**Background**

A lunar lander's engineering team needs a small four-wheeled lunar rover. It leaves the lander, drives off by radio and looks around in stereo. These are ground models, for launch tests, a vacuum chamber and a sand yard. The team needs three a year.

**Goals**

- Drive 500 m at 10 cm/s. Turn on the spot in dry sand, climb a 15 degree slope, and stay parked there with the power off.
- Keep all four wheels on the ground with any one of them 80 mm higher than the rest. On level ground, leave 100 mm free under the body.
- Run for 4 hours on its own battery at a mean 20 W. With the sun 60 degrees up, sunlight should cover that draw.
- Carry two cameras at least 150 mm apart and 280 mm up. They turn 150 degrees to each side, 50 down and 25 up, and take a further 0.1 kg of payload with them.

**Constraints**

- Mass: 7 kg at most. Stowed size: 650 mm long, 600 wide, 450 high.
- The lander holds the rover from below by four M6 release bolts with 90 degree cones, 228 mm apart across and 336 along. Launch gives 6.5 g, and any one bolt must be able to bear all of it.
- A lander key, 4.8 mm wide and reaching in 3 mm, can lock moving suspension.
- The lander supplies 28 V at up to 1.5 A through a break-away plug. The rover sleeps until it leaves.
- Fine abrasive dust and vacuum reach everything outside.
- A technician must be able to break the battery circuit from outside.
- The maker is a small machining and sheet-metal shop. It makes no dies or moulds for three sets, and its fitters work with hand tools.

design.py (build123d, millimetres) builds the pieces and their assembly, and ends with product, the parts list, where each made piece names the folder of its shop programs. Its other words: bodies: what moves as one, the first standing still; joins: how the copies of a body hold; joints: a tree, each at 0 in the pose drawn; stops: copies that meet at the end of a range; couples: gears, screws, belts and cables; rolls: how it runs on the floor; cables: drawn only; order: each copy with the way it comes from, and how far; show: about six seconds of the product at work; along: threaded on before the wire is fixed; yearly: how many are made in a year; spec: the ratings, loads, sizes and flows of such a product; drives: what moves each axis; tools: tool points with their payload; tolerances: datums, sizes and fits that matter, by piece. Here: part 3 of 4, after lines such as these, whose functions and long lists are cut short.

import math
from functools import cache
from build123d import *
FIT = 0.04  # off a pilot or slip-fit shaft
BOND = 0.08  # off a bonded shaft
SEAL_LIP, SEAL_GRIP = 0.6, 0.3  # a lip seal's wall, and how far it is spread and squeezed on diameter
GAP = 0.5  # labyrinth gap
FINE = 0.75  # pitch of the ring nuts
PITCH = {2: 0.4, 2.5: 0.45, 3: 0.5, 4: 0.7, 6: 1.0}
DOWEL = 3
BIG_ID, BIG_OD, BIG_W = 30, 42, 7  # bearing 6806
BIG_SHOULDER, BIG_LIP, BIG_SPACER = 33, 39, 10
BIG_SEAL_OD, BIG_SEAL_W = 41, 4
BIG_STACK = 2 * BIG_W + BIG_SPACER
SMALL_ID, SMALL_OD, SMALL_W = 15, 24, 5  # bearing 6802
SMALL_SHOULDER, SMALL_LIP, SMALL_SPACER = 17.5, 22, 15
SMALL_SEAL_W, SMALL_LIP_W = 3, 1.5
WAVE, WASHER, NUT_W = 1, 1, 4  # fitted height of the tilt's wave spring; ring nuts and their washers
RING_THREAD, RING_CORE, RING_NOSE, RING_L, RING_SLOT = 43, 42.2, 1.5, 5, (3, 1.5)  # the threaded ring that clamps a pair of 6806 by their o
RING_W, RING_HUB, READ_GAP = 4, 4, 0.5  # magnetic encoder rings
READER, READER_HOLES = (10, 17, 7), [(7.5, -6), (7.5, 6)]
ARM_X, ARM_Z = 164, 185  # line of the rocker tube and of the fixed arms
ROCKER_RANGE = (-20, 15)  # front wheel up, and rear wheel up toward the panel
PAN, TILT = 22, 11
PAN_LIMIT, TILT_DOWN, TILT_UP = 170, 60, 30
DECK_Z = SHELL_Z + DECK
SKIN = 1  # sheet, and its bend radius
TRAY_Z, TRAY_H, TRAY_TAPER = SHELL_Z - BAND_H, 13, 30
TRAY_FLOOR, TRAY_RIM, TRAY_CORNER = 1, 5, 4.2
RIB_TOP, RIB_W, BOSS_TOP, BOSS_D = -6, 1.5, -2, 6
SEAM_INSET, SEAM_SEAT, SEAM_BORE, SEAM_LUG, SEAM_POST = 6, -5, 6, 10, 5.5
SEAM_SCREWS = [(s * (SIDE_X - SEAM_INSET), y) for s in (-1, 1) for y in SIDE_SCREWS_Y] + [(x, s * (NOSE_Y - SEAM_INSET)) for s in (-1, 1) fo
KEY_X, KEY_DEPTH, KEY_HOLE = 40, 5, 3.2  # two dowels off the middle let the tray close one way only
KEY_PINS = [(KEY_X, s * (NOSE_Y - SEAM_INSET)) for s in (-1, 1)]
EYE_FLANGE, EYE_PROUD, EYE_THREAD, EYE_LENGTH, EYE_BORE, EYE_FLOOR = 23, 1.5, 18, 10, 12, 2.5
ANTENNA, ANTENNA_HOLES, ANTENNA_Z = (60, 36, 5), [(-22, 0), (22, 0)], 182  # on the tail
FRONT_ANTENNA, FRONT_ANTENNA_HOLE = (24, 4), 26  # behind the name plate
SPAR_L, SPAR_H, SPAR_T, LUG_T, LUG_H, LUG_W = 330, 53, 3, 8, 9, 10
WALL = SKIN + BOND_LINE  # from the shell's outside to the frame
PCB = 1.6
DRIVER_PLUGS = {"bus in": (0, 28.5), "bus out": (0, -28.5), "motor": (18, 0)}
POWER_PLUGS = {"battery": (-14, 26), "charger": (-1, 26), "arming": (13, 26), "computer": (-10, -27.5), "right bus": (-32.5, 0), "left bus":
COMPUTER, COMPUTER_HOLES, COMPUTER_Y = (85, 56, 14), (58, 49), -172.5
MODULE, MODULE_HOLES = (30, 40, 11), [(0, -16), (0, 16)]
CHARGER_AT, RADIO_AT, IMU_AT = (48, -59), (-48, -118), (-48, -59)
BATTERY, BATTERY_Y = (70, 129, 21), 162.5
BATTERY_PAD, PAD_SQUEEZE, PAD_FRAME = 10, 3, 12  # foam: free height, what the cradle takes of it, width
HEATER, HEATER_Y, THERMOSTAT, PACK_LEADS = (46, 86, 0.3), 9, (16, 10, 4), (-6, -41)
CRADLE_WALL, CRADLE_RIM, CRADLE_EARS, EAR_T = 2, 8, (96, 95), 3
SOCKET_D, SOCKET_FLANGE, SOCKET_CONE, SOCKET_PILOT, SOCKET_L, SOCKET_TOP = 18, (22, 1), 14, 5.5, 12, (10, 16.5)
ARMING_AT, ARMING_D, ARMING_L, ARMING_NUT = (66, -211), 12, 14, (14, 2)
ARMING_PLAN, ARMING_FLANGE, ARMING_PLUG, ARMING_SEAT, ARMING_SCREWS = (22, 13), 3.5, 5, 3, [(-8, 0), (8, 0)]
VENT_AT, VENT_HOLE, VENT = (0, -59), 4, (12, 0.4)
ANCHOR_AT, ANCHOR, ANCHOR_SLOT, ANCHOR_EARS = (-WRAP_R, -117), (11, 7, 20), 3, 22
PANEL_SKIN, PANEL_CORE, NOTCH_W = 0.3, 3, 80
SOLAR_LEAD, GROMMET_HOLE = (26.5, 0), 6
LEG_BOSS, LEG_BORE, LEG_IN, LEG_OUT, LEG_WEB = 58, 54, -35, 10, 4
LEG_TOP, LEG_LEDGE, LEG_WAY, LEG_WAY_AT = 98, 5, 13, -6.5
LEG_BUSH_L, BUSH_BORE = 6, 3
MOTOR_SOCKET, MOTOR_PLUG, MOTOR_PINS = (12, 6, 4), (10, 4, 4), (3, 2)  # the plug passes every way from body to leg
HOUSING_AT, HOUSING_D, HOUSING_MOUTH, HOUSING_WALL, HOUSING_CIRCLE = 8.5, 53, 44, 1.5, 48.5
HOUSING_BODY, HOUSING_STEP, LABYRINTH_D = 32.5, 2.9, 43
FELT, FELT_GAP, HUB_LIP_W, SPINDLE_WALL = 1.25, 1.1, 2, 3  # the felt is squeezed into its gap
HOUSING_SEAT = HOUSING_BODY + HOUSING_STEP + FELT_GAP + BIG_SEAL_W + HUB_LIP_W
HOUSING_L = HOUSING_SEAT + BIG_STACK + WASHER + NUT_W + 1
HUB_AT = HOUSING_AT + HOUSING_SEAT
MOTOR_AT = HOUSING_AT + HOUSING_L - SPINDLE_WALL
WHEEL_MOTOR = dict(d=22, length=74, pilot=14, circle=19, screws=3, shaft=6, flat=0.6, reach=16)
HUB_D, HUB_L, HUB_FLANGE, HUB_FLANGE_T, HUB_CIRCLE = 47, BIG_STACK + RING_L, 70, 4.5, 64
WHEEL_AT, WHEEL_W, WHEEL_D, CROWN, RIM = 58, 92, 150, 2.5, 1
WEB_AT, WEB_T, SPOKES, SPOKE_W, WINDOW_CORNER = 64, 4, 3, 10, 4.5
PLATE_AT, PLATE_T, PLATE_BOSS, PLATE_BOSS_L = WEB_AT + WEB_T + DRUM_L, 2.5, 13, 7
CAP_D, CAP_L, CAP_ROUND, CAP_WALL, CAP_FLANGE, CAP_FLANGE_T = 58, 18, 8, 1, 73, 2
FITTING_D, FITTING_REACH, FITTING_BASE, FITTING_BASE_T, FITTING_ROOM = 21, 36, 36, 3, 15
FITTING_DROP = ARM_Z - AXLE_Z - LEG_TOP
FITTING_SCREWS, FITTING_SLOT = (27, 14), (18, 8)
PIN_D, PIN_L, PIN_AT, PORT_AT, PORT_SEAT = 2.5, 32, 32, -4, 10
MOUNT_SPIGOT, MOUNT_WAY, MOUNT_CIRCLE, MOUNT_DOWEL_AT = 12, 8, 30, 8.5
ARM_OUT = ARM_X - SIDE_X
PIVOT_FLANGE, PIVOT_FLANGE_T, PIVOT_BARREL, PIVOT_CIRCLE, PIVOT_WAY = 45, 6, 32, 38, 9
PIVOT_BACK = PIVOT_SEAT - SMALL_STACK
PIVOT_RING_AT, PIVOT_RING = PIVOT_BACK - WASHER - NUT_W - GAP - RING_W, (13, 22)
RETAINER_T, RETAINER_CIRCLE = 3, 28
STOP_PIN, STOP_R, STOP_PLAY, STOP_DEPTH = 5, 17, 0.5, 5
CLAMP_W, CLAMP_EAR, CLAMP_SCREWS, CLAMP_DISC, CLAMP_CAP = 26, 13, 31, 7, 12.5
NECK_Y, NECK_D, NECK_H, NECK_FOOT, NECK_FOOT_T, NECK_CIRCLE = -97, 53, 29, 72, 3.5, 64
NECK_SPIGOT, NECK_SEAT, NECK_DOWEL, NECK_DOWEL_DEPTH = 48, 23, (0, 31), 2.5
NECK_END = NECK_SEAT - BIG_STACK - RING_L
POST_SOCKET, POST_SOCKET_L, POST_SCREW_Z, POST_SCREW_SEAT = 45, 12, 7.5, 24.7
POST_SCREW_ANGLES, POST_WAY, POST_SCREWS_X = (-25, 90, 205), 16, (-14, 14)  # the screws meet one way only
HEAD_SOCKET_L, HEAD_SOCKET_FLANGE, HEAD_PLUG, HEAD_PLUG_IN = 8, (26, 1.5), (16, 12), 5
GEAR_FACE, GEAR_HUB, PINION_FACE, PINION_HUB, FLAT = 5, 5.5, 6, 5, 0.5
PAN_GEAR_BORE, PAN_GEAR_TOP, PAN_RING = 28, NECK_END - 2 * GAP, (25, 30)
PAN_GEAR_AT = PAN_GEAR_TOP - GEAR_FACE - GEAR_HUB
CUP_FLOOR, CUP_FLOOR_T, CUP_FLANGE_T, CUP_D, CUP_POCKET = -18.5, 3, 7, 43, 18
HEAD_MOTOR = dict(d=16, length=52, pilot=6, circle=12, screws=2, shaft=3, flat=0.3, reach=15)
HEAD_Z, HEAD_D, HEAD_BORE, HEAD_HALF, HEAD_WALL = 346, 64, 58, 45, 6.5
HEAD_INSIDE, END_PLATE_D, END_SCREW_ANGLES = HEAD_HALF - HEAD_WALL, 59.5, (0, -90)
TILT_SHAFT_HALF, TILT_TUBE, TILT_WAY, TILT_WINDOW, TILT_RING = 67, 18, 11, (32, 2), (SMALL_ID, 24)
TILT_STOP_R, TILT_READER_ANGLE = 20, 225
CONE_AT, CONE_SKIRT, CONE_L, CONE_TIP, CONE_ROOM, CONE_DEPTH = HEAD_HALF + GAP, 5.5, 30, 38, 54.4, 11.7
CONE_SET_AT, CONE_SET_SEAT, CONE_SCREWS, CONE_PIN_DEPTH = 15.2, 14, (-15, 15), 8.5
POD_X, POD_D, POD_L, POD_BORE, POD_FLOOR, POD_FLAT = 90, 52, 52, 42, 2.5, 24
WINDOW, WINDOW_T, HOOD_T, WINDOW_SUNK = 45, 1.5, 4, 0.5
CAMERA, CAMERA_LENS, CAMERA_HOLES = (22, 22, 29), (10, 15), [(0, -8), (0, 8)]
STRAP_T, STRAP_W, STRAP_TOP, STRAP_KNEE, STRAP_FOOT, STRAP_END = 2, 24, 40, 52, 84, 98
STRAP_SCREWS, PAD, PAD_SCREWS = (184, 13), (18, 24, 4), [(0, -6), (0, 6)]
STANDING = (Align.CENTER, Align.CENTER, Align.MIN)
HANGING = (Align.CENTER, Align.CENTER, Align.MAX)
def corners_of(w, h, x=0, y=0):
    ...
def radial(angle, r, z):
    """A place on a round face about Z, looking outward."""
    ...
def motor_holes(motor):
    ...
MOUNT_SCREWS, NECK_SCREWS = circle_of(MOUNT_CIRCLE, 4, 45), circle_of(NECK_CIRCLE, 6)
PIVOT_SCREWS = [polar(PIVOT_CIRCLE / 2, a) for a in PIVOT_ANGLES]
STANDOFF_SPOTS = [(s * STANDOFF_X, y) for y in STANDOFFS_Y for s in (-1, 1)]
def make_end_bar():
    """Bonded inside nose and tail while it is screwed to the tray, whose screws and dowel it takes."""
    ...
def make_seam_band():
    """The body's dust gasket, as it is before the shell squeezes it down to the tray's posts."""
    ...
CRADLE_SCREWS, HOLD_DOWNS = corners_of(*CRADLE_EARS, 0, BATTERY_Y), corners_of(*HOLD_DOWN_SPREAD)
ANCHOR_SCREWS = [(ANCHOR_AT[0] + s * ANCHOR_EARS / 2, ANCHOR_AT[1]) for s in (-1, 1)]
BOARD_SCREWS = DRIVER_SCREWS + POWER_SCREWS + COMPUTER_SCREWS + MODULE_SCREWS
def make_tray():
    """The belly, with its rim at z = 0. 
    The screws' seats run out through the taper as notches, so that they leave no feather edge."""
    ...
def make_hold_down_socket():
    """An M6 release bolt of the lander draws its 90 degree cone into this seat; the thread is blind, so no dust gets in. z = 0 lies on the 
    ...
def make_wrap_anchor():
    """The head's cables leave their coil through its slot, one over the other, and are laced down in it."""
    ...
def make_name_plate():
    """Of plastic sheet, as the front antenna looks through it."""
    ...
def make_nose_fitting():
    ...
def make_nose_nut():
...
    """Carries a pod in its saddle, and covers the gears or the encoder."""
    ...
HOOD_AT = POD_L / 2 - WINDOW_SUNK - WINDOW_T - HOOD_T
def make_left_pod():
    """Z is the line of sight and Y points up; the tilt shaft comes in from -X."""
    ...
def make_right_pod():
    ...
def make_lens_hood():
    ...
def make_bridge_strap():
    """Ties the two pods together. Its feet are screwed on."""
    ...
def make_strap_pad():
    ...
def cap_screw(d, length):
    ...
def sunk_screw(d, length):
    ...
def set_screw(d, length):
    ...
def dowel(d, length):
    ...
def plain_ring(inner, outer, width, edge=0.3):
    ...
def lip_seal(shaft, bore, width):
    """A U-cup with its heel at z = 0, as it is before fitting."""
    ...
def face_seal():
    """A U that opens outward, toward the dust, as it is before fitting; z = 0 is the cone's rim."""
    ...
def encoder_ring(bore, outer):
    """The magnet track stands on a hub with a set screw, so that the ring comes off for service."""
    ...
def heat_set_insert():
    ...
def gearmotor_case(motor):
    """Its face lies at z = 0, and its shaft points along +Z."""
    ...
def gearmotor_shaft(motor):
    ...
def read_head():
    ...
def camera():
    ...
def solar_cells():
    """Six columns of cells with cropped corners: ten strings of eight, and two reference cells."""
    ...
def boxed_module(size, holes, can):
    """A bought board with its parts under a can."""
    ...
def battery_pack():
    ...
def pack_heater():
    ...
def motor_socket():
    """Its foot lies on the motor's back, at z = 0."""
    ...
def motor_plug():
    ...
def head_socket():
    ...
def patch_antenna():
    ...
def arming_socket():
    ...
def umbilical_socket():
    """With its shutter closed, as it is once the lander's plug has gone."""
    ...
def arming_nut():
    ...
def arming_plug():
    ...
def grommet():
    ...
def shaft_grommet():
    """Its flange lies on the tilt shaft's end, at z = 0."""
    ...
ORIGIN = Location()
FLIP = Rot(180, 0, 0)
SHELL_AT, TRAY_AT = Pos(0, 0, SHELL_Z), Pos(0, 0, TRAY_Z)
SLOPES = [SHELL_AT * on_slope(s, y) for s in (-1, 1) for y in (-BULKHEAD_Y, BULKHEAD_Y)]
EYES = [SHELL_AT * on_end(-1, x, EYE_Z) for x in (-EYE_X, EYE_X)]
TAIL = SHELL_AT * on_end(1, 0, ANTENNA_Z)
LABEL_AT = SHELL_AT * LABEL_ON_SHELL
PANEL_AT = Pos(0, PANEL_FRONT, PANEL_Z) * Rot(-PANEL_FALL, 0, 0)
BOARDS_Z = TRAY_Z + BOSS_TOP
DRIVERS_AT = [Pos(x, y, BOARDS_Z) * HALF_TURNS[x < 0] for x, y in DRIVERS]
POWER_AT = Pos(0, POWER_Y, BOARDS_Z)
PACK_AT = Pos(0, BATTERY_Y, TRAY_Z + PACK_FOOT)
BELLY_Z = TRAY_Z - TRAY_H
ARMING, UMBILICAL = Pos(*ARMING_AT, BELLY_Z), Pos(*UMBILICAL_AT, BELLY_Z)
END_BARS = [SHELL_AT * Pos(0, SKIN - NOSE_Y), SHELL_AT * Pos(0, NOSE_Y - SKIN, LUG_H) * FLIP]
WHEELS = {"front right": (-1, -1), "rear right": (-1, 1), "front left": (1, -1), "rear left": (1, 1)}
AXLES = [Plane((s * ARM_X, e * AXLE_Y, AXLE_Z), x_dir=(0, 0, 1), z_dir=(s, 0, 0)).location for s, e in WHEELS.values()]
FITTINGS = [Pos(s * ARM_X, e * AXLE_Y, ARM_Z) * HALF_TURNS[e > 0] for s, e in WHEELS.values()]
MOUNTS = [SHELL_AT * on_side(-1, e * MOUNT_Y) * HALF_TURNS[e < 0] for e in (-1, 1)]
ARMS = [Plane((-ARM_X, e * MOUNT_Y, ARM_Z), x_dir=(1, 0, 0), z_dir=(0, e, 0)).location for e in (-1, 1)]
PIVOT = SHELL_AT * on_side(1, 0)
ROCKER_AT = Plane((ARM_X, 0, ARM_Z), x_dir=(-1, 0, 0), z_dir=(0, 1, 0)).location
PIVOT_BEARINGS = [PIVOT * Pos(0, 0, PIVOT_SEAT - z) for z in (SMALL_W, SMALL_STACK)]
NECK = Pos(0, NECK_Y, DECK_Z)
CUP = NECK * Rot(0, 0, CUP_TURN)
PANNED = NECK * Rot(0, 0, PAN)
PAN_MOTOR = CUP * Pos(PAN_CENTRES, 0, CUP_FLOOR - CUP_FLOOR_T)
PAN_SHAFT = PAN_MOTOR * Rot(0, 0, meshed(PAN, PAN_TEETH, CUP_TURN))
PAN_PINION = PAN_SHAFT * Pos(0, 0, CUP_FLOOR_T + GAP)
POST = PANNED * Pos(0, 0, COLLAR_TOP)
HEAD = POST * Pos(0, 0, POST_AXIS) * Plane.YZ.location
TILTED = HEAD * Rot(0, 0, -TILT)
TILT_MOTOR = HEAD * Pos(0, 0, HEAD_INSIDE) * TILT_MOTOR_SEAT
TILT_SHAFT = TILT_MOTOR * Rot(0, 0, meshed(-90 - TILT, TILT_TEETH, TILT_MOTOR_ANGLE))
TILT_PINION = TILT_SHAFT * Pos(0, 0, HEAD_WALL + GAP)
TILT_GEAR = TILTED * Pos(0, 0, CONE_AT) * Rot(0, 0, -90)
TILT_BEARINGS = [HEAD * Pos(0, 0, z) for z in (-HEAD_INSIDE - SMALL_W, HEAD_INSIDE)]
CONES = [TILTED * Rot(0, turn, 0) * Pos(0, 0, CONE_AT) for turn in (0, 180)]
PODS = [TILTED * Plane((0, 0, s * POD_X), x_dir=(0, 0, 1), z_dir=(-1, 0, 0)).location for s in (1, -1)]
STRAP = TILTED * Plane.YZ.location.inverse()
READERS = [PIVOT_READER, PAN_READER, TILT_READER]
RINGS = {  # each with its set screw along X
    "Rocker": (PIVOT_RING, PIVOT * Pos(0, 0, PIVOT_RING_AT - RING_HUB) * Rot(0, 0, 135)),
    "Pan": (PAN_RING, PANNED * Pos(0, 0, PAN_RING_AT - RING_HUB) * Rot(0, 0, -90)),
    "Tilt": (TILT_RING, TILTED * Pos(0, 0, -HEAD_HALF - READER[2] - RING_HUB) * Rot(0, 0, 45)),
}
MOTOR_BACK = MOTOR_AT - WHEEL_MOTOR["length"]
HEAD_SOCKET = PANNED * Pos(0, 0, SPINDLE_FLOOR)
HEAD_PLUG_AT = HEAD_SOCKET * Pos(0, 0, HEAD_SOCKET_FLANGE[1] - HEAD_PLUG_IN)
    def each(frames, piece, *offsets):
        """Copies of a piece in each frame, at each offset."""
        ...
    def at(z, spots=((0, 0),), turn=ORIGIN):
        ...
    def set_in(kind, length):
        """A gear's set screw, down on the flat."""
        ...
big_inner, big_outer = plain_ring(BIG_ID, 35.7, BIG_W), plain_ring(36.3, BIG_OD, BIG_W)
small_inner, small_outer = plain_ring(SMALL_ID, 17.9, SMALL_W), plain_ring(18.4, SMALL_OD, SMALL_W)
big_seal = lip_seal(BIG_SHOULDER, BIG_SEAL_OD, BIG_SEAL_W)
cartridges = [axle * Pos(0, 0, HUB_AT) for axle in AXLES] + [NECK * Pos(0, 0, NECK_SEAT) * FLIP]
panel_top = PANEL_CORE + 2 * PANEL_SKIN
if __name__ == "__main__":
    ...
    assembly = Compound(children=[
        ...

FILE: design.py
        *each(END_BARS, make_end_bar()),  # End bar
        LABEL_AT * make_name_plate(),  # Name plate-1
        LABEL_AT * Cylinder(FRONT_ANTENNA[0] / 2, FRONT_ANTENNA[1], align=HANGING),  # Front antenna-1
        *each(EYES, make_nose_fitting()),  # Nose fitting
        *each(EYES, make_nose_nut(), Pos(0, 0, -SKIN - NUT_W)),  # Nose nut
        EYES[0] * Pos(0, 0, -EYE_FLOOR - 22) * dowel(EYE_BORE - BOND, 22),  # Hazard camera-1
        EYES[1] * Pos(0, 0, -EYE_FLOOR - 14) * dowel(EYE_BORE - BOND, 14),  # Lamp-1
        TAIL * patch_antenna(),  # Antenna-1
        *each([TAIL], cap_screw(2.5, 4), *at(-SKIN, ANTENNA_HOLES, FLIP)),  # Antenna screw
        Pos(*SOLAR_LEAD, DECK_Z) * grommet(),  # Grommet-1
        Pos(0, 0, TRAY_Z) * make_seam_band(),  # Seam band-1
        TRAY_AT * make_tray(),  # Tray-1
        *each([TRAY_AT], cap_screw(3, 16), *at(SEAM_SEAT, SEAM_SCREWS, FLIP)),  # Tray screw
        *each([TRAY_AT], dowel(DOWEL, 16), *at(-KEY_DEPTH, KEY_PINS)),  # Tray dowel
        *each(at(BELLY_Z, HOLD_DOWNS), make_hold_down_socket()),  # Hold-down socket
        *each(at(TRAY_Z + RIB_TOP, HOLD_DOWNS), make_nose_nut()),  # Socket nut
        ARMING * arming_socket(),  # Arming socket-1
        ARMING * Pos(0, 0, TRAY_FLOOR) * arming_nut(),  # Arming nut-1
        ARMING * Pos(0, 0, -ARMING_FLANGE) * arming_plug(),  # Arming plug-1
        *each([ARMING], cap_screw(2, 6), *at(-ARMING_FLANGE - ARMING_SEAT, ARMING_SCREWS, FLIP)),  # Arming screw
        UMBILICAL * umbilical_socket(),  # Umbilical socket-1
        UMBILICAL * Pos(0, 0, TRAY_FLOOR) * arming_nut(),  # Umbilical nut-1
        Pos(*VENT_AT, BELLY_Z + TRAY_FLOOR) * Cylinder(VENT[0] / 2, VENT[1], align=STANDING),  # Vent-1
        Pos(*ANCHOR_AT, BOARDS_Z) * make_wrap_anchor(),  # Wrap anchor-1
        *each([ORIGIN], cap_screw(2.5, 8), *at(BOARDS_Z + EAR_T, ANCHOR_SCREWS)),  # Anchor screw
        *each(DRIVERS_AT, make_driver_board()),  # Driver board
        POWER_AT * make_power_board(),  # Power board-1
        Pos(0, COMPUTER_Y, BOARDS_Z) * boxed_module(COMPUTER, corners_of(*COMPUTER_HOLES), (COMPUTER[0] - 4, COMPUTER_HOLES[1] - 9)),  # Computer-1
        Pos(*CHARGER_AT, BOARDS_Z) * boxed_module(MODULE, MODULE_HOLES, (MODULE[0] - 2, 24)),  # Charger-1
        Pos(*RADIO_AT, BOARDS_Z) * boxed_module(MODULE, MODULE_HOLES, (MODULE[0] - 2, 24)),  # Radio-1
        Pos(*IMU_AT, BOARDS_Z) * boxed_module(MODULE, MODULE_HOLES, (MODULE[0] - 2, 24)),  # Inertial unit-1
        *each([ORIGIN], cap_screw(2.5, 6), *at(BOARDS_Z + PCB, BOARD_SCREWS)),  # Board screw
        PACK_AT * Pos(0, 0, PAD_SQUEEZE - BATTERY_PAD) * make_battery_pad(),  # Battery pad-1
        PACK_AT * battery_pack(),  # Battery-1
        PACK_AT * Pos(0, HEATER_Y, BATTERY[2]) * pack_heater(),  # Battery heater-1
        Pos(0, BATTERY_Y, BOARDS_Z) * make_battery_cradle(),  # Battery cradle-1
        *each([ORIGIN], cap_screw(2.5, 8), *at(BOARDS_Z + EAR_T, CRADLE_SCREWS)),  # Cradle screw
        *each([PANEL_AT], make_panel_skin(), ORIGIN, Pos(0, 0, panel_top - PANEL_SKIN)),  # Panel skin
        PANEL_AT * Pos(0, 0, PANEL_SKIN) * make_panel_core(),  # Panel core-1
        PANEL_AT * Pos(0, 0, panel_top) * solar_cells(),  # Solar cells-1
        *each(at(DECK_Z, STANDOFF_SPOTS[:2]), make_front_standoff()),  # Front standoff
        *each(at(DECK_Z, STANDOFF_SPOTS[2:]), make_rear_standoff()),  # Rear standoff
        *each(at(DECK_Z, STANDOFF_SPOTS, FLIP), heat_set_insert()),  # Standoff insert
        *each(at(DECK_Z - SKIN, STANDOFF_SPOTS, FLIP), cap_screw(3, 6)),  # Standoff screw
        *each(MOUNTS, make_mount()),  # Mount
        *each(MOUNTS, cap_screw(3, 10), *at(-WALL - SPAR_T, MOUNT_SCREWS, FLIP)),  # Mount screw
        *each(MOUNTS, dowel(DOWEL, 20), Pos(0, -MOUNT_DOWEL_AT, -4)),  # Mount dowel
        *each(ARMS, make_arm()),  # Arm
        PIVOT * make_pivot_housing(),  # Pivot housing-1
        *each([PIVOT], sunk_screw(2.5, 14), *at(PIVOT_FLANGE_T, PIVOT_SCREWS)),  # Pivot housing screw
        PIVOT * Pos(0, 0, PIVOT_FLANGE_T - SMALL_SEAL_W) * lip_seal(SMALL_SHOULDER, SMALL_OD, SMALL_SEAL_W),  # Pivot seal-1
        *each(PIVOT_BEARINGS + TILT_BEARINGS, small_inner),  # Small bearing inner ring
        *each(PIVOT_BEARINGS + TILT_BEARINGS, small_outer),  # Small bearing outer ring
        PIVOT_BEARINGS[1] * Pos(0, 0, SMALL_W) * make_pivot_spacer(),  # Pivot spacer-1
        PIVOT_BEARINGS[1] * Pos(0, 0, SMALL_W) * make_pivot_inner_spacer(),  # Pivot inner spacer-1
        PIVOT * Pos(0, 0, PIVOT_BACK - RETAINER_T) * make_pivot_retainer(),  # Pivot retainer-1
        *each([PIVOT], cap_screw(2, 8), *at(PIVOT_BACK - RETAINER_T, RETAINER_SCREWS, FLIP)),  # Retainer screw
        PIVOT * make_pivot_shaft(),  # Pivot shaft-1
        PIVOT * Pos(0, STOP_R, PIVOT_FLANGE_T + GAP + CLAMP_DISC - 12) * dowel(STOP_PIN, 12),  # Rocker stop pin-1
        PIVOT_BEARINGS[1] * Pos(0, 0, -WASHER) * plain_ring(SMALL_ID + 0.1, SMALL_SHOULDER, WASHER, 0.1),  # Pivot washer-1
        PIVOT_BEARINGS[1] * Pos(0, 0, -WASHER - NUT_W) * make_pivot_nut(),  # Pivot nut-1
        RINGS["Rocker"][1] * encoder_ring(*PIVOT_RING),  # Rocker encoder ring-1
        *each([place * radial(0, (bore - FIT) / 2 + 3, RING_HUB / 2) for (bore, _), place in RINGS.values()], set_screw(2, 3)),  # Encoder set screw
        *each(READERS, read_head()),  # Encoder read head
        *each(READERS, cap_screw(2, 10), *at(READER[2], READER_HOLES)),  # Read head screw
        ROCKER_AT * make_rocker_tube(),  # Rocker tube-1
        PIVOT * Pos(0, 0, ARM_OUT) * make_pivot_cap(),  # Pivot cap-1
        PIVOT * Pos(0, 0, ARM_OUT + CLAMP_CAP - 6) * dowel(DOWEL, 6),  # Clamp dowel-1
        *each([PIVOT], cap_screw(4, 16), *at(ARM_OUT + CAP_SCREW_SEAT, [(s * CLAMP_SCREWS / 2, 0) for s in (-1, 1)])),  # Clamp screw
        *each(FITTINGS, make_end_fitting()),  # End fitting
        *each(FITTINGS, dowel(PIN_D, PIN_L), Pos(0, PIN_AT, FITTING_D / 2 - PIN_L)),  # Fitting pin
        *each(FITTINGS, cap_screw(2.5, 4), Pos(0, PORT_AT, PORT_SEAT)),  # Port screw
        *each(AXLES, make_leg()),  # Leg
        *each(AXLES, dowel(DOWEL, 8), LEG_HEAD.location * Pos(FITTING_SCREWS[0] / 2, 0, FITTING_BASE_T - 8)),  # Leg dowel
        *each(AXLES, plain_ring(BUSH_BORE, LEG_WAY + SEAL_GRIP, LEG_BUSH_L, 0.5), LEG_HEAD.location * Pos(LEG_WAY_AT, 0, -LEG_BUSH_L)),  # Leg bush
        *each(FITTINGS, cap_screw(3, 8), *at(FITTING_BASE_T - FITTING_DROP, corners_of(*FITTING_SCREWS))),  # Leg screw
        *each(AXLES, make_leg_cap(), *at(LEG_IN)),  # Leg cap
        *each(AXLES, make_drive_housing(), *at(HOUSING_AT)),  # Drive housing
        *each(AXLES, cap_screw(2.5, 8), *at(HOUSING_AT - LEG_WEB, HOUSING_SCREWS, FLIP)),  # Housing screw
        *each(AXLES, gearmotor_case(WHEEL_MOTOR), *at(MOTOR_AT)),  # Wheel motor
        *each(AXLES, gearmotor_shaft(WHEEL_MOTOR), *at(MOTOR_AT)),  # Wheel motor shaft
        *each(AXLES, cap_screw(2, 6), *at(MOTOR_AT + SPINDLE_WALL, motor_holes(WHEEL_MOTOR))),  # Wheel motor screw
        *each(AXLES, motor_socket(), *at(MOTOR_BACK)),  # Motor socket
        *each(AXLES, motor_plug(), *at(MOTOR_BACK - MOTOR_SOCKET[2])),  # Motor plug
        *each(AXLES, make_felt_ring(), *at(HOUSING_AT + HOUSING_BODY + HOUSING_STEP)),  # Felt ring
        *each(AXLES, make_hub(), *at(HUB_AT)),  # Hub
        *each([axle * Pos(0, 0, HUB_AT - HUB_LIP_W) * FLIP for axle in AXLES] + [NECK * Pos(0, 0, NECK_H - BIG_SEAL_W)], big_seal),  # Lip seal
        *each(cartridges, big_inner, ORIGIN, Pos(0, 0, BIG_W + BIG_SPACER)),  # Bearing inner ring
        *each(cartridges, big_outer, ORIGIN, Pos(0, 0, BIG_W + BIG_SPACER)),  # Bearing outer ring

        *each(cartridges, make_bearing_spacer(), Pos(0, 0, BIG_W)),  # Bearing spacer
        *each(cartridges, make_inner_spacer(), Pos(0, 0, BIG_W)),  # Inner spacer
        *each(cartridges, plain_ring(BIG_ID + 0.1, 34, WASHER, 0.1), Pos(0, 0, BIG_STACK)),  # Nut washer
        *each(cartridges, make_ring_nut(), Pos(0, 0, BIG_STACK + WASHER)),  # Ring nut
        *each(cartridges, make_clamp_ring(), Pos(0, 0, BIG_STACK)),  # Clamp ring
        *each(AXLES, make_wheel(), *at(WHEEL_AT)),  # Wheel
        *each(AXLES, make_hub_drum(), *at(WEB_AT + WEB_T)),  # Hub drum
        *each(AXLES, make_drive_plate(), *at(PLATE_AT)),  # Drive plate
        *each(AXLES, make_hub_cap(), *at(PLATE_AT + PLATE_T)),  # Hub cap
        *each(AXLES, cap_screw(3, 30), *at(PLATE_AT + PLATE_T + CAP_FLANGE_T, HUB_SCREWS)),  # Wheel screw
        NECK * make_neck(),  # Neck-1
        PANNED * PAN_PIN * Pos(0, 0, -5.5) * dowel(DOWEL, 8),  # Pan stop pin-1
        PANNED * make_pan_spindle(),  # Pan spindle-1
        PANNED * Pos(0, 0, PAN_GEAR_AT) * make_pan_gear(),  # Pan gear-1
        RINGS["Pan"][1] * encoder_ring(*PAN_RING),  # Pan encoder ring-1
        HEAD_SOCKET * head_socket(),  # Head socket-1
        HEAD_PLUG_AT * dowel(*HEAD_PLUG),  # Head plug-1
        CUP * make_pan_cup(),  # Pan cup-1
        NECK * Pos(*NECK_DOWEL, -SKIN - CUP_FLANGE_T) * dowel(DOWEL, 10),  # Neck dowel-1
        *each([NECK], cap_screw(3, 10), *at(NECK_FOOT_T, NECK_SCREWS)),  # Neck screw
        *each([PAN_MOTOR, TILT_MOTOR], gearmotor_case(HEAD_MOTOR)),  # Head motor
        *each([PAN_SHAFT, TILT_SHAFT], gearmotor_shaft(HEAD_MOTOR)),  # Head motor shaft
        *each([PAN_MOTOR], sunk_screw(2, 6), *at(CUP_FLOOR_T, motor_holes(HEAD_MOTOR))),  # Pan motor screw
        *each([TILT_MOTOR], sunk_screw(2, 10), *at(HEAD_WALL, motor_holes(HEAD_MOTOR))),  # Tilt motor screw
        *each([PAN_PINION, TILT_PINION], make_pinion()),  # Pinion
        *each([PAN_PINION, TILT_PINION], set_screw(2, 3), set_in("pinion", 3)),  # Pinion set screw
        *each([PANNED * Pos(0, 0, PAN_GEAR_AT) * set_in("pan", 4), TILT_GEAR * set_in("tilt", 4)], set_screw(3, 4)),  # Gear set screw
        POST * make_head_post(),  # Head post-1
        *each([POST], cap_screw(2.5, 6), *[radial(a, POST_SCREW_SEAT, POST_SCREW_Z) for a in POST_SCREW_ANGLES]),  # Post screw
        HEAD * make_head_tube(),  # Head tube-1
        *each([POST], cap_screw(3, 12), *at(POST_SOCKET_L, [(x, 0) for x in POST_SCREWS_X], FLIP)),  # Head tube screw
        HEAD * Pos(0, 0, HEAD_INSIDE) * make_end_plate(),  # End plate-1
        *each([HEAD], sunk_screw(2, 6), *[radial(a, HEAD_D / 2, END_SCREW_Z) for a in END_SCREW_ANGLES]),  # End plate screw
        TILTED * make_tilt_shaft(),  # Tilt shaft-1
        TILT_BEARINGS[1] * Pos(0, 0, -WAVE) * plain_ring(SMALL_ID + 0.3, 17.8, WAVE, 0.1),  # Small wave spring-1
        *each(CONES, shaft_grommet(), Pos(0, 0, TILT_SHAFT_HALF - CONE_AT)),  # Shaft grommet
        TILT_GEAR * make_tilt_gear(),  # Tilt gear-1
        RINGS["Tilt"][1] * encoder_ring(*TILT_RING),  # Tilt encoder ring-1
        *each(CONES, make_pod_cone()),  # Pod cone
        *each(CONES, face_seal()),  # Tilt seal
        CONES[1] * Pos(0, TILT_STOP_R, CONE_DEPTH + CONE_PIN_DEPTH - 24) * dowel(STOP_PIN, 24),  # Tilt stop pin-1
        *each(CONES, set_screw(3, 6), radial(-90, SMALL_ID / 2 - FLAT + 6, CONE_SET_AT)),  # Cone set screw
        *each(CONES, sunk_screw(2.5, 12), *at(CONE_DEPTH, [(x, 0) for x in CONE_SCREWS], FLIP)),  # Pod screw
        PODS[0] * make_left_pod(),  # Left pod-1
        PODS[1] * make_right_pod(),  # Right pod-1
        *each(PODS, camera(), *at(POD_FLOOR - POD_L / 2)),  # Stereo camera
        *each(PODS, sunk_screw(2, 6), *at(-POD_L / 2, CAMERA_HOLES, FLIP)),  # Camera screw
        *each(PODS, make_lens_hood(), *at(HOOD_AT)),  # Lens hood
        *each(PODS, Cylinder((WINDOW - 0.3) / 2, WINDOW_T), *at(HOOD_AT + HOOD_T + WINDOW_T / 2)),  # Window
        STRAP * make_bridge_strap(),  # Bridge strap-1
        *each([STRAP], sunk_screw(2, 5), *at(POD_FLAT + STRAP_T, corners_of(*STRAP_SCREWS))),  # Strap screw
        STRAP * Pos(0, 0, STRAP_TOP - STRAP_T) * make_strap_pad(),  # Strap pad-1
        *each([STRAP], cap_screw(2, 6), *at(STRAP_TOP, PAD_SCREWS)),  # Pad screw
    ])


# ---- The product
def named(piece, *numbers):
    return [f"{piece}-{n}" for n in numbers]


def lot(piece, count, k=0):
    """The k-th run of count copies of a piece."""
    return named(piece, *range(k * count + 1, (k + 1) * count + 1))


def point(frame, x=0, y=0, z=0):
    return list((frame * Pos(x, y, z)).position)


def way(frame, x=0, y=0, z=1):
    return list((frame * Pos(x, y, z)).position - frame.position)


def thread(male, d, pitch, start, end, x=0, y=0):
    return {"male": male, "d": d, "pitch": pitch, "from": [x, y, start], "to": [x, y, end]}


def made(name, material, finish, **more):
    return name, {"folder": name.lower().replace(" ", "_").replace("-", "_"), "material": material, "finish": finish, **more}


def bought(name, what, finish=None, grams=None, **more):
    return name, {"bought": what, **({"finish": finish} if finish else {}), **({"grams": grams} if grams else {}), **more}


def screw(name, size):
    """Every screw is bought with a locking patch, which its size's name leaves out."""
    return bought(name, size, "blackened steel")


AL5, AL6, AL7 = "aluminium 5052-H32", "aluminium 6061-T6", "aluminium 7075-T6"
SATIN, BLACK = "aluminium", "#17181b paint"
WHEEL_GEARMOTOR = "brushless DC motor 22 mm 24 V 12 W with 370:1 gearhead and Hall encoder, vacuum grease"
HEAD_GEARMOTOR = "brushless DC motor 16 mm 24 V 5 W with 256:1 gearhead and Hall encoder, vacuum grease"
BIG_BEARING, SMALL_BEARING = "ball bearing 6806 30x42x7, 440C, vacuum grease", "ball bearing 6802 15x24x5, 440C, vacuum grease"  # the two spur pairs take the same grease
PIECES = dict([
    made("Shell", AL5, BLACK), made("Left corner", AL5, BLACK), made("Right corner", AL5, BLACK),
    made("Spar", AL6, SATIN), made("Bulkhead", AL6, SATIN), made("End bar", AL6, SATIN), made("Tray", AL6, BLACK),
    made("Seam band", "silicone", "#c3cbf2 plastic"), made("Name plate", "PC", "#e6e6e4 plastic"),
    made("Hold-down socket", "titanium grade 2", "steel", threads=[thread(True, SOCKET_D, FINE, SOCKET_PILOT, SOCKET_L)]), made("Socket nut", AL6, SATIN, folder="nose_nut", threads=[thread(False, SOCKET_D, FINE, 0, NUT_W)]),
    made("Nose fitting", AL6, SATIN, threads=[thread(True, EYE_THREAD, FINE, -EYE_LENGTH, -SKIN)]), made("Nose nut", AL6, SATIN, threads=[thread(False, EYE_THREAD, FINE, 0, NUT_W)]),
    made("Driver board", "FR4", "green plastic"), made("Power board", "FR4", "green plastic"),
    # This is the ground model: its plastic parts are sintered nylon. The panel's core is rigid PMI foam
    made("Battery cradle", "PA12", "#d9c89a plastic"), made("Wrap anchor", "PA12", "#d9c89a plastic"), made("Battery pad", "foam", "grey plastic"),
    made("Front standoff", "PA12", "dark grey plastic"), made("Rear standoff", "PA12", "dark grey plastic"),
    made("Panel skin", AL7, SATIN), made("Panel core", "foam", "#c9c9c4 plastic"),
    made("Mount", AL7, SATIN), made("Arm", AL7, SATIN), made("Rocker tube", AL6, SATIN), made("End fitting", AL7, SATIN), made("Leg", AL7, SATIN), made("Leg cap", AL6, SATIN),
    made("Pivot housing", AL7, SATIN), made("Pivot cap", AL7, SATIN), made("Pivot retainer", AL6, SATIN), made("Pivot spacer", AL7, SATIN), made("Pivot inner spacer", AL7, SATIN),
    made("Pivot shaft", AL7, SATIN, threads=[thread(True, SMALL_ID, FINE, PIVOT_RING_AT + RING_W, PIVOT_BACK)]), made("Pivot nut", AL7, SATIN, threads=[thread(False, SMALL_ID, FINE, 0, NUT_W)]),
    made("Drive housing", AL7, SATIN, threads=[thread(True, BIG_ID, FINE, HOUSING_SEAT + BIG_STACK, HOUSING_L)]), made("Ring nut", AL7, SATIN, threads=[thread(False, BIG_ID, FINE, 0, NUT_W)]),
    made("Hub", AL7, SATIN, threads=[thread(False, RING_THREAD, FINE, BIG_STACK + GAP, HUB_L)]), made("Clamp ring", AL7, SATIN, threads=[thread(True, RING_THREAD, FINE, RING_NOSE, RING_L)]),
    made("Bearing spacer", AL7, SATIN), made("Inner spacer", AL7, SATIN), made("Felt ring", "felt", "#d8d4c8 plastic"), made("Wheel", AL7, SATIN),
    made("Hub drum", AL6, SATIN), made("Drive plate", AL7, SATIN), made("Hub cap", AL6, SATIN),
    made("Neck", AL6, SATIN, threads=[thread(False, RING_THREAD, FINE, NECK_END, NECK_SEAT - BIG_STACK - GAP)]),
    made("Pan spindle", AL7, SATIN, threads=[thread(True, BIG_ID, FINE, PAN_GEAR_TOP, NECK_SEAT - BIG_STACK)]), made("Pan cup", AL6, SATIN),
    made("Pan gear", AL7, SATIN), made("Tilt gear", AL7, SATIN), made("Pinion", "stainless steel 303", "stainless steel"),
    made("Head post", AL6, SATIN), made("Head tube", AL6, SATIN), made("End plate", AL6, SATIN), made("Tilt shaft", AL7, SATIN), made("Pod cone", AL6, SATIN),
    made("Left pod", AL6, SATIN), made("Right pod", AL6, SATIN), made("Lens hood", AL6, "#07384d paint"), made("Bridge strap", AL5, SATIN), made("Strap pad", AL6, SATIN),
    bought("Wheel motor", WHEEL_GEARMOTOR, "stainless steel", 140, threads=[thread(False, 2, PITCH[2], 0, -4.5, *p) for p in motor_holes(WHEEL_MOTOR)]),
    bought("Wheel motor shaft", WHEEL_GEARMOTOR, "stainless steel", 4.5),
    bought("Head motor", HEAD_GEARMOTOR, "stainless steel", 50, threads=[thread(False, 2, PITCH[2], 0, -4.5, *p) for p in motor_holes(HEAD_MOTOR)]),
    bought("Head motor shaft", HEAD_GEARMOTOR, "stainless steel", 1.1),
    bought("Bearing inner ring", BIG_BEARING, "stainless steel", 10), bought("Bearing outer ring", BIG_BEARING, "stainless steel", 14),
    bought("Small bearing inner ring", SMALL_BEARING, "stainless steel", 3), bought("Small bearing outer ring", SMALL_BEARING, "stainless steel", 4),
    bought("Lip seal", "spring-loaded PTFE lip seal 33x41x4", "#b9a98a plastic", 2, material="PTFE", flexible=True), bought("Pivot seal", "spring-loaded PTFE lip seal 17.5x24x3", "#b9a98a plastic", 0.8, material="PTFE", flexible=True),
    bought("Tilt seal", "low-friction PTFE lip face seal 56.5x61.5x2.5, unsprung, 12 N", "#b9a98a plastic", 1.5, material="PTFE", flexible=True),
    bought("Nut washer", "ground shim washer 30x34x1, stainless", "stainless steel", 1.5), bought("Pivot washer", "ground shim washer 15x17.5x1, stainless", "stainless steel", 0.5),
    # Three nested turns: the cameras' 0.56 kg pull with 36 N at 6.5 g, and do not lift off
    bought("Small wave spring", "nested wave spring 15x18, three turns, stainless, 60 N at 1 mm", "stainless steel", 0.5),
    *[bought(f"{axis} encoder ring", f"absolute encoder magnet ring {bore}x{outer}x{RING_W} on an aluminium hub", "dark grey plastic", 6, threads=[{**thread(False, 2, PITCH[2], 0, 0), "from": [bore / 2, 0, RING_HUB / 2], "to": [outer / 2, 0, RING_HUB / 2]}])
      for axis, ((bore, outer), _) in RINGS.items()],
    bought("Encoder read head", "absolute magnetic encoder read head 5 V", "black plastic", 3),
    bought("Stereo camera", "colour CMOS camera module 4 MP 5 V 1 W with lens", "black plastic", 30, threads=[thread(False, 2, PITCH[2], 0, 5, *p) for p in CAMERA_HOLES]),
    bought("Window", "blue-coated glass window 44.7 x 1.5", "#0b3a50 plastic", 6, material="glass"),
    bought("Hazard camera", "pinhole CMOS camera 12 mm 5 V 0.5 W", "black plastic", 8), bought("Lamp", "LED lamp 12 mm 5 V 0.3 W", "white plastic", 4),
    bought("Solar cells", "triple-junction solar cell strings, 82 cells, 18 V 30 W", "#2b3160 plastic", 95),
    bought("Battery", "lithium-ion battery 7S1P 25.2 V 3.4 Ah with protection board and thermistor", "#2d5fa8 plastic", 400),
    bought("Battery heater", "polyimide foil heater 28 V 6 W with thermostat 5 C and thermal fuse", "#c8862a plastic", 6),
    bought("Charger", "peak-power-tracking buck-boost charger module 29.4 V 40 W with two inputs, thermistor input 0 to 45 C and I2C", "steel", 30),
    bought("Computer", "single-board computer 5 V 4 W with three camera inputs and watchdog", "steel", 70),
    bought("Radio", "S-band radio module 5 V 2 W with two coaxial antenna sockets", "steel", 25), bought("Inertial unit", "inertial measuring unit 5 V 0.2 W", "steel", 15),
    bought("Antenna", "S-band patch antenna 60x36", "black plastic", 25, threads=[thread(False, 2.5, PITCH[2.5], 0, ANTENNA[2] - 0.6, *p) for p in ANTENNA_HOLES]),
    bought("Front antenna", "S-band ceramic patch antenna 24x4", "#e6e0d0 plastic", 6), bought("Vent", "self-adhesive PTFE membrane vent 12 mm", "white plastic", 0.1),
    bought("Umbilical socket", "six-pole keyed break-away panel socket M12 2 A with dust shutter", "black plastic", 5, threads=[thread(True, ARMING_D, FINE, 0, ARMING_L)]),
    bought("Umbilical nut", "panel nut M12x0.75", "steel", 1, threads=[thread(False, ARMING_D, FINE, 0, ARMING_NUT[1])]),
    bought("Motor socket", "eight-pole keyed latching nano socket 1 A", "black plastic", 0.5), bought("Motor plug", "eight-pole keyed latching nano plug 1 A", "black plastic", 0.4),
    bought("Head socket", "37-pole keyed latching circular socket 1 A", "black plastic", 5), bought("Head plug", "37-pole keyed latching circular plug 1 A", "black plastic", 4),
    bought("Arming socket", "four-pole keyed panel socket M12 5 A with screw flange", "#4fae7a plastic", 5, threads=[thread(True, ARMING_D, FINE, 0, ARMING_L), *[thread(False, 2, PITCH[2], -ARMING_FLANGE, 0, *p) for p in ARMING_SCREWS]]),
    bought("Arming nut", "panel nut M12x0.75", "steel", 1, threads=[thread(False, ARMING_D, FINE, 0, ARMING_NUT[1])]), bought("Arming plug", "four-pole keyed shorting plug 5 A with screw lock, poles joined in two separate pairs", "#4fae7a plastic", 4),
    bought("Leg bush", "slit cable bush 3x13x6", "black rubber", 0.9, material="silicone"), bought("Shaft grommet", "flanged push-in grommet 3x11", "black rubber", 0.9, material="silicone"),
    bought("Grommet", "grommet 3x6", "black rubber", 0.3, material="silicone"), bought("Standoff insert", "INSERT M3x4"),
    bought("Tray dowel", "ISO2338 3x16"), bought("Neck dowel", "ISO2338 3x10"), bought("Mount dowel", "ISO2338 3x20"), bought("Rocker stop pin", "ISO2338 5x12"), bought("Clamp dowel", "ISO2338 3x6"), bought("Leg dowel", "ISO2338 3x8"),
    bought("Pan stop pin", "ISO2338 3x8"), bought("Tilt stop pin", "ISO2338 5x24"), bought("Fitting pin", "ISO2338 2.5x32", "brass", material="brass C360"),
    screw("Frame screw", "ISO10642 M2.5x8"), screw("Slope screw", "ISO7380 M2.5x6"), screw("Antenna screw", "ISO4762 M2.5x4"), bought("Tray screw", "ISO4762 M3x16", "stainless steel"),
    screw("Arming screw", "ISO4762 M2x6"), screw("Anchor screw", "ISO4762 M2.5x8"), screw("Encoder set screw", "ISO4026 M2x3"),
    screw("Board screw", "ISO4762 M2.5x6"), screw("Cradle screw", "ISO4762 M2.5x8"), screw("Standoff screw", "ISO4762 M3x6"),
    screw("Mount screw", "ISO4762 M3x10"), screw("Pivot housing screw", "ISO10642 M2.5x14"), screw("Retainer screw", "ISO4762 M2x8"), screw("Read head screw", "ISO4762 M2x10"),
    screw("Clamp screw", "ISO4762 M4x16"), screw("Port screw", "ISO4762 M2.5x4"), screw("Leg screw", "ISO4762 M3x8"), screw("Housing screw", "ISO4762 M2.5x8"),
    screw("Wheel motor screw", "ISO4762 M2x6"), screw("Wheel screw", "ISO4762 M3x30"), screw("Neck screw", "ISO4762 M3x10"), screw("Pan motor screw", "ISO10642 M2x6"),
    screw("Tilt motor screw", "ISO10642 M2x10"), screw("Pinion set screw", "ISO4026 M2x3"), screw("Gear set screw", "ISO4026 M3x4"), screw("Post screw", "ISO4762 M2.5x6"),
    screw("Head tube screw", "ISO4762 M3x12"), bought("End plate screw", "ISO10642 M2x6", "stainless steel"), screw("Cone set screw", "ISO4026 M3x6"), screw("Pod screw", "ISO10642 M2.5x12"),
    bought("Camera screw", "ISO10642 M2x6", "stainless steel"), bought("Strap screw", "ISO10642 M2x5", "stainless steel"), screw("Pad screw", "ISO4762 M2x6"),
])


def ones(n, *pieces):
    return [f"{piece}-{n}" for piece in pieces]


def spindle_side(k):
    """What sits on spindle k: the four wheels', then the pan's."""
    return lot("Bearing inner ring", 2, k) + ones(k + 1, "Inner spacer", "Nut washer", "Ring nut")


def housing_side(k):
    return lot("Bearing outer ring", 2, k) + ones(k + 1, "Bearing spacer", "Clamp ring", "Lip seal")


def leg_copies(k):
    return (ones(k + 1, "End fitting", "Fitting pin", "Port screw", "Leg", "Leg dowel", "Leg bush", "Leg cap", "Drive housing", "Wheel motor", "Motor socket", "Motor plug", "Felt ring")
            + lot("Leg screw", 4, k) + lot("Housing screw", 6, k) + lot("Wheel motor screw", 3, k) + spindle_side(k))


BODIES = {
    "chassis": ["Shell-1"],
    "rocker": ones(1, "Pivot shaft", "Rocker stop pin", "Pivot inner spacer", "Pivot washer", "Pivot nut", "Rocker encoder ring", "Encoder set screw", "Rocker tube", "Pivot cap", "Clamp dowel")
    + lot("Clamp screw", 2) + lot("Small bearing inner ring", 2) + leg_copies(2) + leg_copies(3),
    **{f"{name} wheel": ones(k + 1, "Wheel", "Hub", "Hub drum", "Drive plate", "Hub cap", "Wheel motor shaft") + lot("Wheel screw", 6, k) + housing_side(k) for k, name in enumerate(WHEELS)},
    "head": ones(1, "Pan spindle", "Pan stop pin", "Pan gear", "Gear set screw", "Pan encoder ring", "Head socket", "Head plug", "Head post", "Head tube", "End plate") + spindle_side(4)
    + ["Head motor-2", "Encoder set screw-2", "Encoder read head-3"]
    + lot("Post screw", 3) + lot("Head tube screw", 2) + lot("End plate screw", 2) + lot("Tilt motor screw", 2) + lot("Read head screw", 2, 2) + lot("Small bearing outer ring", 2, 1),
    "cameras": ones(1, "Tilt shaft", "Tilt gear", "Tilt encoder ring", "Tilt stop pin", "Left pod", "Right pod", "Bridge strap", "Strap pad", "Small wave spring") + ["Gear set screw-2", "Encoder set screw-3"]
    + [copy for piece in ("Shaft grommet", "Pod cone", "Tilt seal", "Cone set screw", "Stereo camera", "Lens hood", "Window", "Pad screw") for copy in lot(piece, 2)]
    + lot("Pod screw", 4) + lot("Camera screw", 4) + lot("Strap screw", 4) + lot("Small bearing inner ring", 2, 1),
    "pan pinion": ones(1, "Pinion", "Pinion set screw", "Head motor shaft"),
    "tilt pinion": ones(2, "Pinion", "Pinion set screw", "Head motor shaft"),
}

# The corners are TIG-welded on a fixture of the frame's width plus its bond lines, and dressed. Glue is epoxy, retaining compound on round seats, and silicone under cells, windows, band and name plate.
# The epoxy fills the bond line between frame and shell, and is cured before mounts and pivot are screwed on across it.
# Ring nuts, clamp rings and set screws have thread lock, which is listed as no join
JOINS = [
    *[[corner, "Shell-1", "weld"] for corner in lot("Left corner", 2) + lot("Right corner", 2)],
    *[[copy, "Shell-1", "glue"] for copy in lot("Spar", 2) + lot("Bulkhead", 2) + lot("End bar", 2) + ["Name plate-1"]],
    ["Front antenna-1", "Name plate-1", "glue"], ["Seam band-1", "Tray-1", "glue"], ["Vent-1", "Tray-1", "glue"], ["Battery heater-1", "Battery-1", "glue"],
    *[[pin, "Tray-1", "press"] for pin in lot("Tray dowel", 2)], ["Neck dowel-1", "Pan cup-1", "press"],
    ["Hazard camera-1", "Nose fitting-1", "glue"], ["Lamp-1", "Nose fitting-2", "glue"], ["Battery pad-1", "Tray-1", "glue"], ["Arming plug-1", "Arming socket-1", "press"],
    ["Panel core-1", "Panel skin-1", "glue"], ["Panel core-1", "Panel skin-2", "glue"], ["Solar cells-1", "Panel skin-2", "glue"],
    *[[block, "Panel skin-1", "glue"] for block in lot("Front standoff", 2) + lot("Rear standoff", 2)],
    *[[insert, block, "press"] for insert, block in zip(lot("Standoff insert", 4), lot("Front standoff", 2) + lot("Rear standoff", 2))],
    *[[*ones(n, "Arm", "Mount"), "glue"] for n in (1, 2)], *[[*ones(n, "Mount dowel", "Mount"), "press"] for n in (1, 2)],
    *[[fitting, tube, "glue"] for fitting, tube in zip(lot("End fitting", 4), lot("Arm", 2) + 2 * ["Rocker tube-1"])],
    *[[*ones(n, *pair), "press"] for n in (1, 2, 3, 4) for pair in (("Fitting pin", "End fitting"), ("Leg dowel", "Leg"), ("Leg bush", "Leg"), ("Leg cap", "Leg"), ("Lip seal", "Hub"), ("Motor plug", "Motor socket"))],
    *[[*ones(n, *pair), "glue"] for n in (1, 2, 3, 4) for pair in (("Felt ring", "Drive housing"), ("Motor socket", "Wheel motor"))],
    ["Pivot seal-1", "Pivot housing-1", "press"], ["Rocker stop pin-1", "Pivot shaft-1", "press"], ["Clamp dowel-1", "Pivot cap-1", "press"], ["Rocker tube-1", "Pivot cap-1", "clamp"],
    ["Head socket-1", "Pan spindle-1", "glue"], ["Head plug-1", "Head socket-1", "press"], *[[*ones(n, "Tilt seal", "Pod cone"), "press"] for n in (1, 2)],
    ["Lip seal-5", "Neck-1", "press"], ["Pan stop pin-1", "Pan spindle-1", "press"], ["Tilt stop pin-1", "Pod cone-2", "press"], *[[ring, "Tilt shaft-1", "press"] for ring in lot("Shaft grommet", 2)],
    *[[f"Lens hood-{n}", pod, "glue"] for n, pod in ((1, "Left pod-1"), (2, "Right pod-1"))], *[[*ones(n, "Window", "Lens hood"), "glue"] for n in (1, 2)],
]

JOINTS = [
    {"name": "rocker", "type": "hinge", "on": "chassis", "moves": "rocker", "at": [ARM_X, 0, ARM_Z], "axis": [1, 0, 0], "range": list(ROCKER_RANGE), "holds_by": "load", "lifted": True},
    *[{"name": f"{name} wheel", "type": "hinge", "on": "rocker" if s > 0 else "chassis", "moves": f"{name} wheel", "at": point(axle, z=WHEEL_AT), "axis": [1, 0, 0]} for axle, (name, (s, _)) in zip(AXLES, WHEELS.items())],
    {"name": "pan", "type": "hinge", "on": "chassis", "moves": "head", "at": point(NECK), "axis": [0, 0, 1], "range": [-PAN_LIMIT - PAN, PAN_LIMIT - PAN]},
    {"name": "tilt", "type": "hinge", "on": "head", "moves": "cameras", "at": point(HEAD), "axis": way(HEAD, z=-1), "range": [-TILT_DOWN - TILT, TILT_UP - TILT]},
    {"name": "pan pinion", "type": "hinge", "on": "chassis", "moves": "pan pinion", "at": point(PAN_PINION), "axis": [0, 0, 1]},
    {"name": "tilt pinion", "type": "hinge", "on": "head", "moves": "tilt pinion", "at": point(TILT_PINION), "axis": way(HEAD, z=-1)},
]


def put(copies, toward=None, travel=30):
    return {"put": [copies] if isinstance(copies, str) else copies, **({"from": toward, "travel": travel} if toward else {})}


def group(name, steps, toward, travel):
    """Built aside, then put in as one."""
    return [{"group": name, "steps": steps}, put(f"@{name}", toward, travel)]


def bearing(n, size="Bearing"):
    return ones(n, f"{size} inner ring", f"{size} outer ring")


UP, DOWN, LEFT, RIGHT = [0, 0, 1], [0, 0, -1], [1, 0, 0], [-1, 0, 0]


def cartridge_steps(k, toward):
    """Bearings and spacers go onto spindle k in its housing; nut and clamp ring are tightened on them."""
    n = k + 1
    return [put(bearing(2 * n - 1), toward, 70), *[put(copy, toward, 60) for copy in ones(n, "Inner spacer", "Bearing spacer")], put(bearing(2 * n), toward, 50),
            *[put(copy, toward, 40) for copy in ones(n, "Nut washer", "Ring nut", "Clamp ring")]]


def encoder_steps(k, toward):
    axis, (_, place) = list(RINGS.items())[k]
    return [put(f"{axis} encoder ring-1", toward), put(f"Encoder set screw-{k + 1}", way(place, 1, 0, 0), 8), put(f"Encoder read head-{k + 1}", toward), put(lot("Read head screw", 2, k), toward)]


def body_steps():
    frame = [put("Spar-1"), put(lot("Bulkhead", 2), LEFT), put(lot("Frame screw", 4), RIGHT), put("Spar-2", LEFT), put(lot("Frame screw", 4, 1), LEFT)]
    return [
        put("Shell-1"), *[put(corner, [x, y, 1], 40) for corner, x, y in zip(lot("Left corner", 2) + lot("Right corner", 2), (1, -1, -1, 1), (-1, 1, -1, 1))],
        *group("frame", frame, DOWN, 120), *[put(f"Slope screw-{k + 1}", way(slope), 15) for k, slope in enumerate(SLOPES)], put(lot("End bar", 2), DOWN),
        put("Name plate-1", way(LABEL_AT)), put("Front antenna-1", way(LABEL_AT, z=-1), 15),
        put(lot("Nose fitting", 2), [0, -1, 0]), put(lot("Nose nut", 2), [0, 1, 0]), put(["Hazard camera-1", "Lamp-1"], [0, 1, 0]),
        put("Antenna-1", [0, 1, 0]), put(lot("Antenna screw", 2), [0, -1, 0]), put("Grommet-1", UP),
    ]


def neck_steps():
    neck = [
        put("Neck-1"), put("Lip seal-5", UP), *group("spindle", [put("Pan spindle-1"), put("Pan stop pin-1", DOWN, 10)], UP, 80),
        *cartridge_steps(4, DOWN), put("Pan gear-1", DOWN), put("Gear set screw-1", way(PANNED, 1, 0, 0), 10), put("Head socket-1", UP, 40),
    ]
    cup = [put("Pan cup-1"), put("Neck dowel-1", UP), put(ones(1, "Head motor", "Head motor shaft"), DOWN), put(lot("Pan motor screw", 2), UP, 40), put("Pinion-1", UP, 40), put("Pinion set screw-1", way(PAN_SHAFT, 1, 0, 0), 15)]
    return [
        *group("neck", neck, UP, 50), *group("pan drive", cup, DOWN, 110), put(lot("Neck screw", 6), UP, 20), *encoder_steps(1, DOWN),
    ]


def leg_steps(k):
    """A leg with its drive and hub, screwed to its end fitting."""
    n, out, back = k + 1, way(AXLES[k]), way(AXLES[k], z=-1)
    hub = [put(f"Hub-{n}"), put(f"Lip seal-{n}", back)]
    drive = [
        put(f"Drive housing-{n}"), put(ones(n, "Wheel motor", "Wheel motor shaft"), back, 100), put(lot("Wheel motor screw", 3, k), out), put(f"Felt ring-{n}", out, 60),
        *group(f"hub {n}", hub, out, 70), *cartridge_steps(k, out), put(f"Motor socket-{n}", back),
    ]
    leg = [put(f"Leg-{n}"), *group(f"drive {n}", drive, out, 30), put(lot("Housing screw", 6, k), back, 60), put(f"Motor plug-{n}", back, 45), put(f"Leg cap-{n}", back, 10), put(ones(n, "Leg dowel", "Leg bush"), UP)]
    return [*group(f"leg {n}", leg, DOWN, 20), put(lot("Leg screw", 4, k), UP)]


def fitting_steps(k):
    return [put(f"End fitting-{k + 1}", way(FITTINGS[k], 0, -1, 0), 40), put(ones(k + 1, "Fitting pin", "Port screw"), UP, 40)]


def mount_steps(k):
    n = k + 1
    mount = [put(f"Mount-{n}"), put(f"Arm-{n}", way(ARMS[k]), 50), put(f"Mount dowel-{n}", LEFT), *fitting_steps(k), *leg_steps(k)]
    return [*group(f"fixed leg {n}", mount, RIGHT, 60), put(lot("Mount screw", 4, k), LEFT)]


def rocker_steps():
    housing = [put("Pivot housing-1"), put("Pivot seal-1", LEFT), put(bearing(1, "Small bearing"), RIGHT, 40)]
    rocker = [put("Rocker tube-1"), *fitting_steps(2), *fitting_steps(3), *leg_steps(2), *leg_steps(3)]
    return [
        *group("pivot", housing, LEFT, 40), put(lot("Pivot housing screw", 4), LEFT), *group("pivot shaft", [put("Pivot shaft-1"), put("Rocker stop pin-1", RIGHT, 14)], LEFT, 50),
        put("Pivot inner spacer-1", RIGHT, 40), put("Pivot spacer-1", RIGHT, 40), put(bearing(2, "Small bearing"), RIGHT), put("Pivot washer-1", RIGHT), put("Pivot nut-1", RIGHT),
        put("Pivot retainer-1", RIGHT), put(lot("Retainer screw", 3), RIGHT), *encoder_steps(0, RIGHT),
        *group("rocker", rocker, LEFT, 60), *group("clamp", [put("Pivot cap-1"), put("Clamp dowel-1", LEFT)], LEFT, 30), put(lot("Clamp screw", 2), LEFT),
    ]


def panel_steps():
    up, down = way(PANEL_AT), way(PANEL_AT, z=-1)
    panel = [put("Panel skin-1"), put("Panel core-1", up), put("Panel skin-2", up), put("Solar cells-1", up), put(lot("Front standoff", 2) + lot("Rear standoff", 2), down), put(lot("Standoff insert", 4), DOWN)]
    return [*group("panel", panel, UP, 70), put(lot("Standoff screw", 4), DOWN)]


def head_steps():
    left, right = way(HEAD), way(HEAD, z=-1)

    def pod_steps(k, pod):
        n, ahead, inward = k + 1, way(PODS[k]), way(CONES[k], z=-1)
        steps = [
            put(pod), put(f"Stereo camera-{n}", ahead, 60), put(lot("Camera screw", 2, k), way(PODS[k], z=-1)), put(f"Lens hood-{n}", ahead), put(f"Window-{n}", ahead),
            put(f"Pod cone-{n}", inward), put(lot("Pod screw", 2, k) + ["Tilt stop pin-1"] * k, inward), put(f"Tilt seal-{n}", inward),
        ]
        return [put(f"Shaft grommet-{n}", way(CONES[k]), 10), *group(f"pod {n}", steps, way(CONES[k]), 40), put(f"Cone set screw-{n}", way(TILTED, 0, -1, 0))]

    plate = [put("End plate-1"), put(bearing(4, "Small bearing"), right), put(ones(2, "Head motor", "Head motor shaft"), right), put(lot("Tilt motor screw", 2), left)]
    strap = [put("Bridge strap-1"), put("Strap pad-1", way(STRAP, z=-1)), put(lot("Pad screw", 2), way(STRAP))]
    head = [
        put("Head tube-1"), put("Head post-1", DOWN), put(lot("Head tube screw", 2), DOWN), put(bearing(3, "Small bearing"), left, 100), put("Tilt shaft-1", left, 120),
        put("Small wave spring-1", left, 40), *group("end plate", plate, left, 90), *[put(f"End plate screw-{k + 1}", way(HEAD * radial(a, 0, 0)), 12) for k, a in enumerate(END_SCREW_ANGLES)],
        put("Tilt gear-1", left), put("Gear set screw-2", way(TILT_GEAR, 1, 0, 0), 15), put("Pinion-2", left), put("Pinion set screw-2", way(TILT_SHAFT, 1, 0, 0), 15),
        *encoder_steps(2, right), *pod_steps(0, "Left pod-1"), *pod_steps(1, "Right pod-1"), *group("strap", strap, way(STRAP), 20), put(lot("Strap screw", 4), way(STRAP)),
    ]
    return [put("Head plug-1", UP), *group("head", head, UP, 30), *[put(f"Post screw-{k + 1}", way(POST * radial(a, 0, 0)), 12) for k, a in enumerate(POST_SCREW_ANGLES)]]


def tray_steps():
    tray = [
        put("Tray-1"), put(lot("Tray dowel", 2) + ones(1, "Battery pad", "Vent", "Wrap anchor"), UP), put(lot("Anchor screw", 2), UP),
        put(lot("Hold-down socket", 4) + ones(1, "Arming socket", "Umbilical socket"), DOWN), put(lot("Socket nut", 4) + ones(1, "Arming nut", "Umbilical nut"), UP),
        put(lot("Driver board", 6) + ones(1, "Power board", "Computer", "Charger", "Radio", "Inertial unit"), UP), put(lot("Board screw", len(BOARD_SCREWS)), UP),
        put("Battery-1", UP), put("Battery heater-1", UP), put("Battery cradle-1", UP), put(lot("Cradle screw", 4), UP), put("Seam band-1", UP),
    ]
    return [*group("tray", tray, DOWN, 150), put(lot("Tray screw", len(SEAM_SCREWS)), DOWN)]


def wheel_steps(k):
    out = way(AXLES[k])
    return [*[put(copy, out, 100) for copy in ones(k + 1, "Wheel", "Hub drum", "Drive plate", "Hub cap")], put(lot("Wheel screw", 6, k), out, 50)]


# A wheel's cable is drawn outward through its limb by its small motor plug, before the leg is screwed on; the head is wired on the bench, and plugs in as one.
ORDER = [
    *body_steps(), *neck_steps(), *mount_steps(0), *mount_steps(1), *rocker_steps(), *panel_steps(), *head_steps(), *tray_steps(),
    *[step for k in range(4) for step in wheel_steps(k)], put("Arming plug-1", DOWN), put(lot("Arming screw", 2), DOWN),
]


def cable(d, *runs, finish="white plastic"):
    """A cable through corners, each rounded at over three diameters; a run is a body and its corners."""
    corners = [(body, Vector(*p)) for body, *points in runs for p in points]
    heads = [(b - a).normalized() for (_, a), (_, b) in zip(corners, corners[1:])]
    through = [[corners[0][0], list(corners[0][1]), list(heads[0])]]
    for (body, p), before, after in zip(corners[1:], heads, heads[1:]):
        back = max(3.4 * d * math.tan(math.radians(before.get_angle(after)) / 2), 1)
        through += [[body, list(p - before * back), list(before)], [body, list(p + after * back), list(after)]]
    return {"d": d, "finish": finish, "through": through + [[corners[-1][0], list(corners[-1][1]), list(heads[-1])]]}


def down_to(plug, level):
    """The last two corners of a cable that comes in at a height and drops into a plug."""
    return [(*plug[:2], level), plug]


def jumper(d, start, end, level, *via, finish="white plastic"):
    return cable(d, ("chassis", *down_to(start, level)[::-1], *[(x, y, level) for x, y in via], *down_to(end, level)), finish=finish)


def driver_plug(k, name):
    return point(DRIVERS_AT[k], *DRIVER_PLUGS[name], PCB)


def power_plug(name, aside=0):
    return point(POWER_AT * Pos(aside, 0), *POWER_PLUGS[name], PCB)


def computer_plug(k):
    """Two rows of six sockets on its can."""
    return [(k % 6 - 2.5) * 13, COMPUTER_Y + (12 if k < 6 else -12), BOARDS_Z + COMPUTER[2]]


def module_plug(spot, side, row=0):
    return [spot[0] + 7 * side, spot[1] + 8 * row, BOARDS_Z + MODULE[2]]
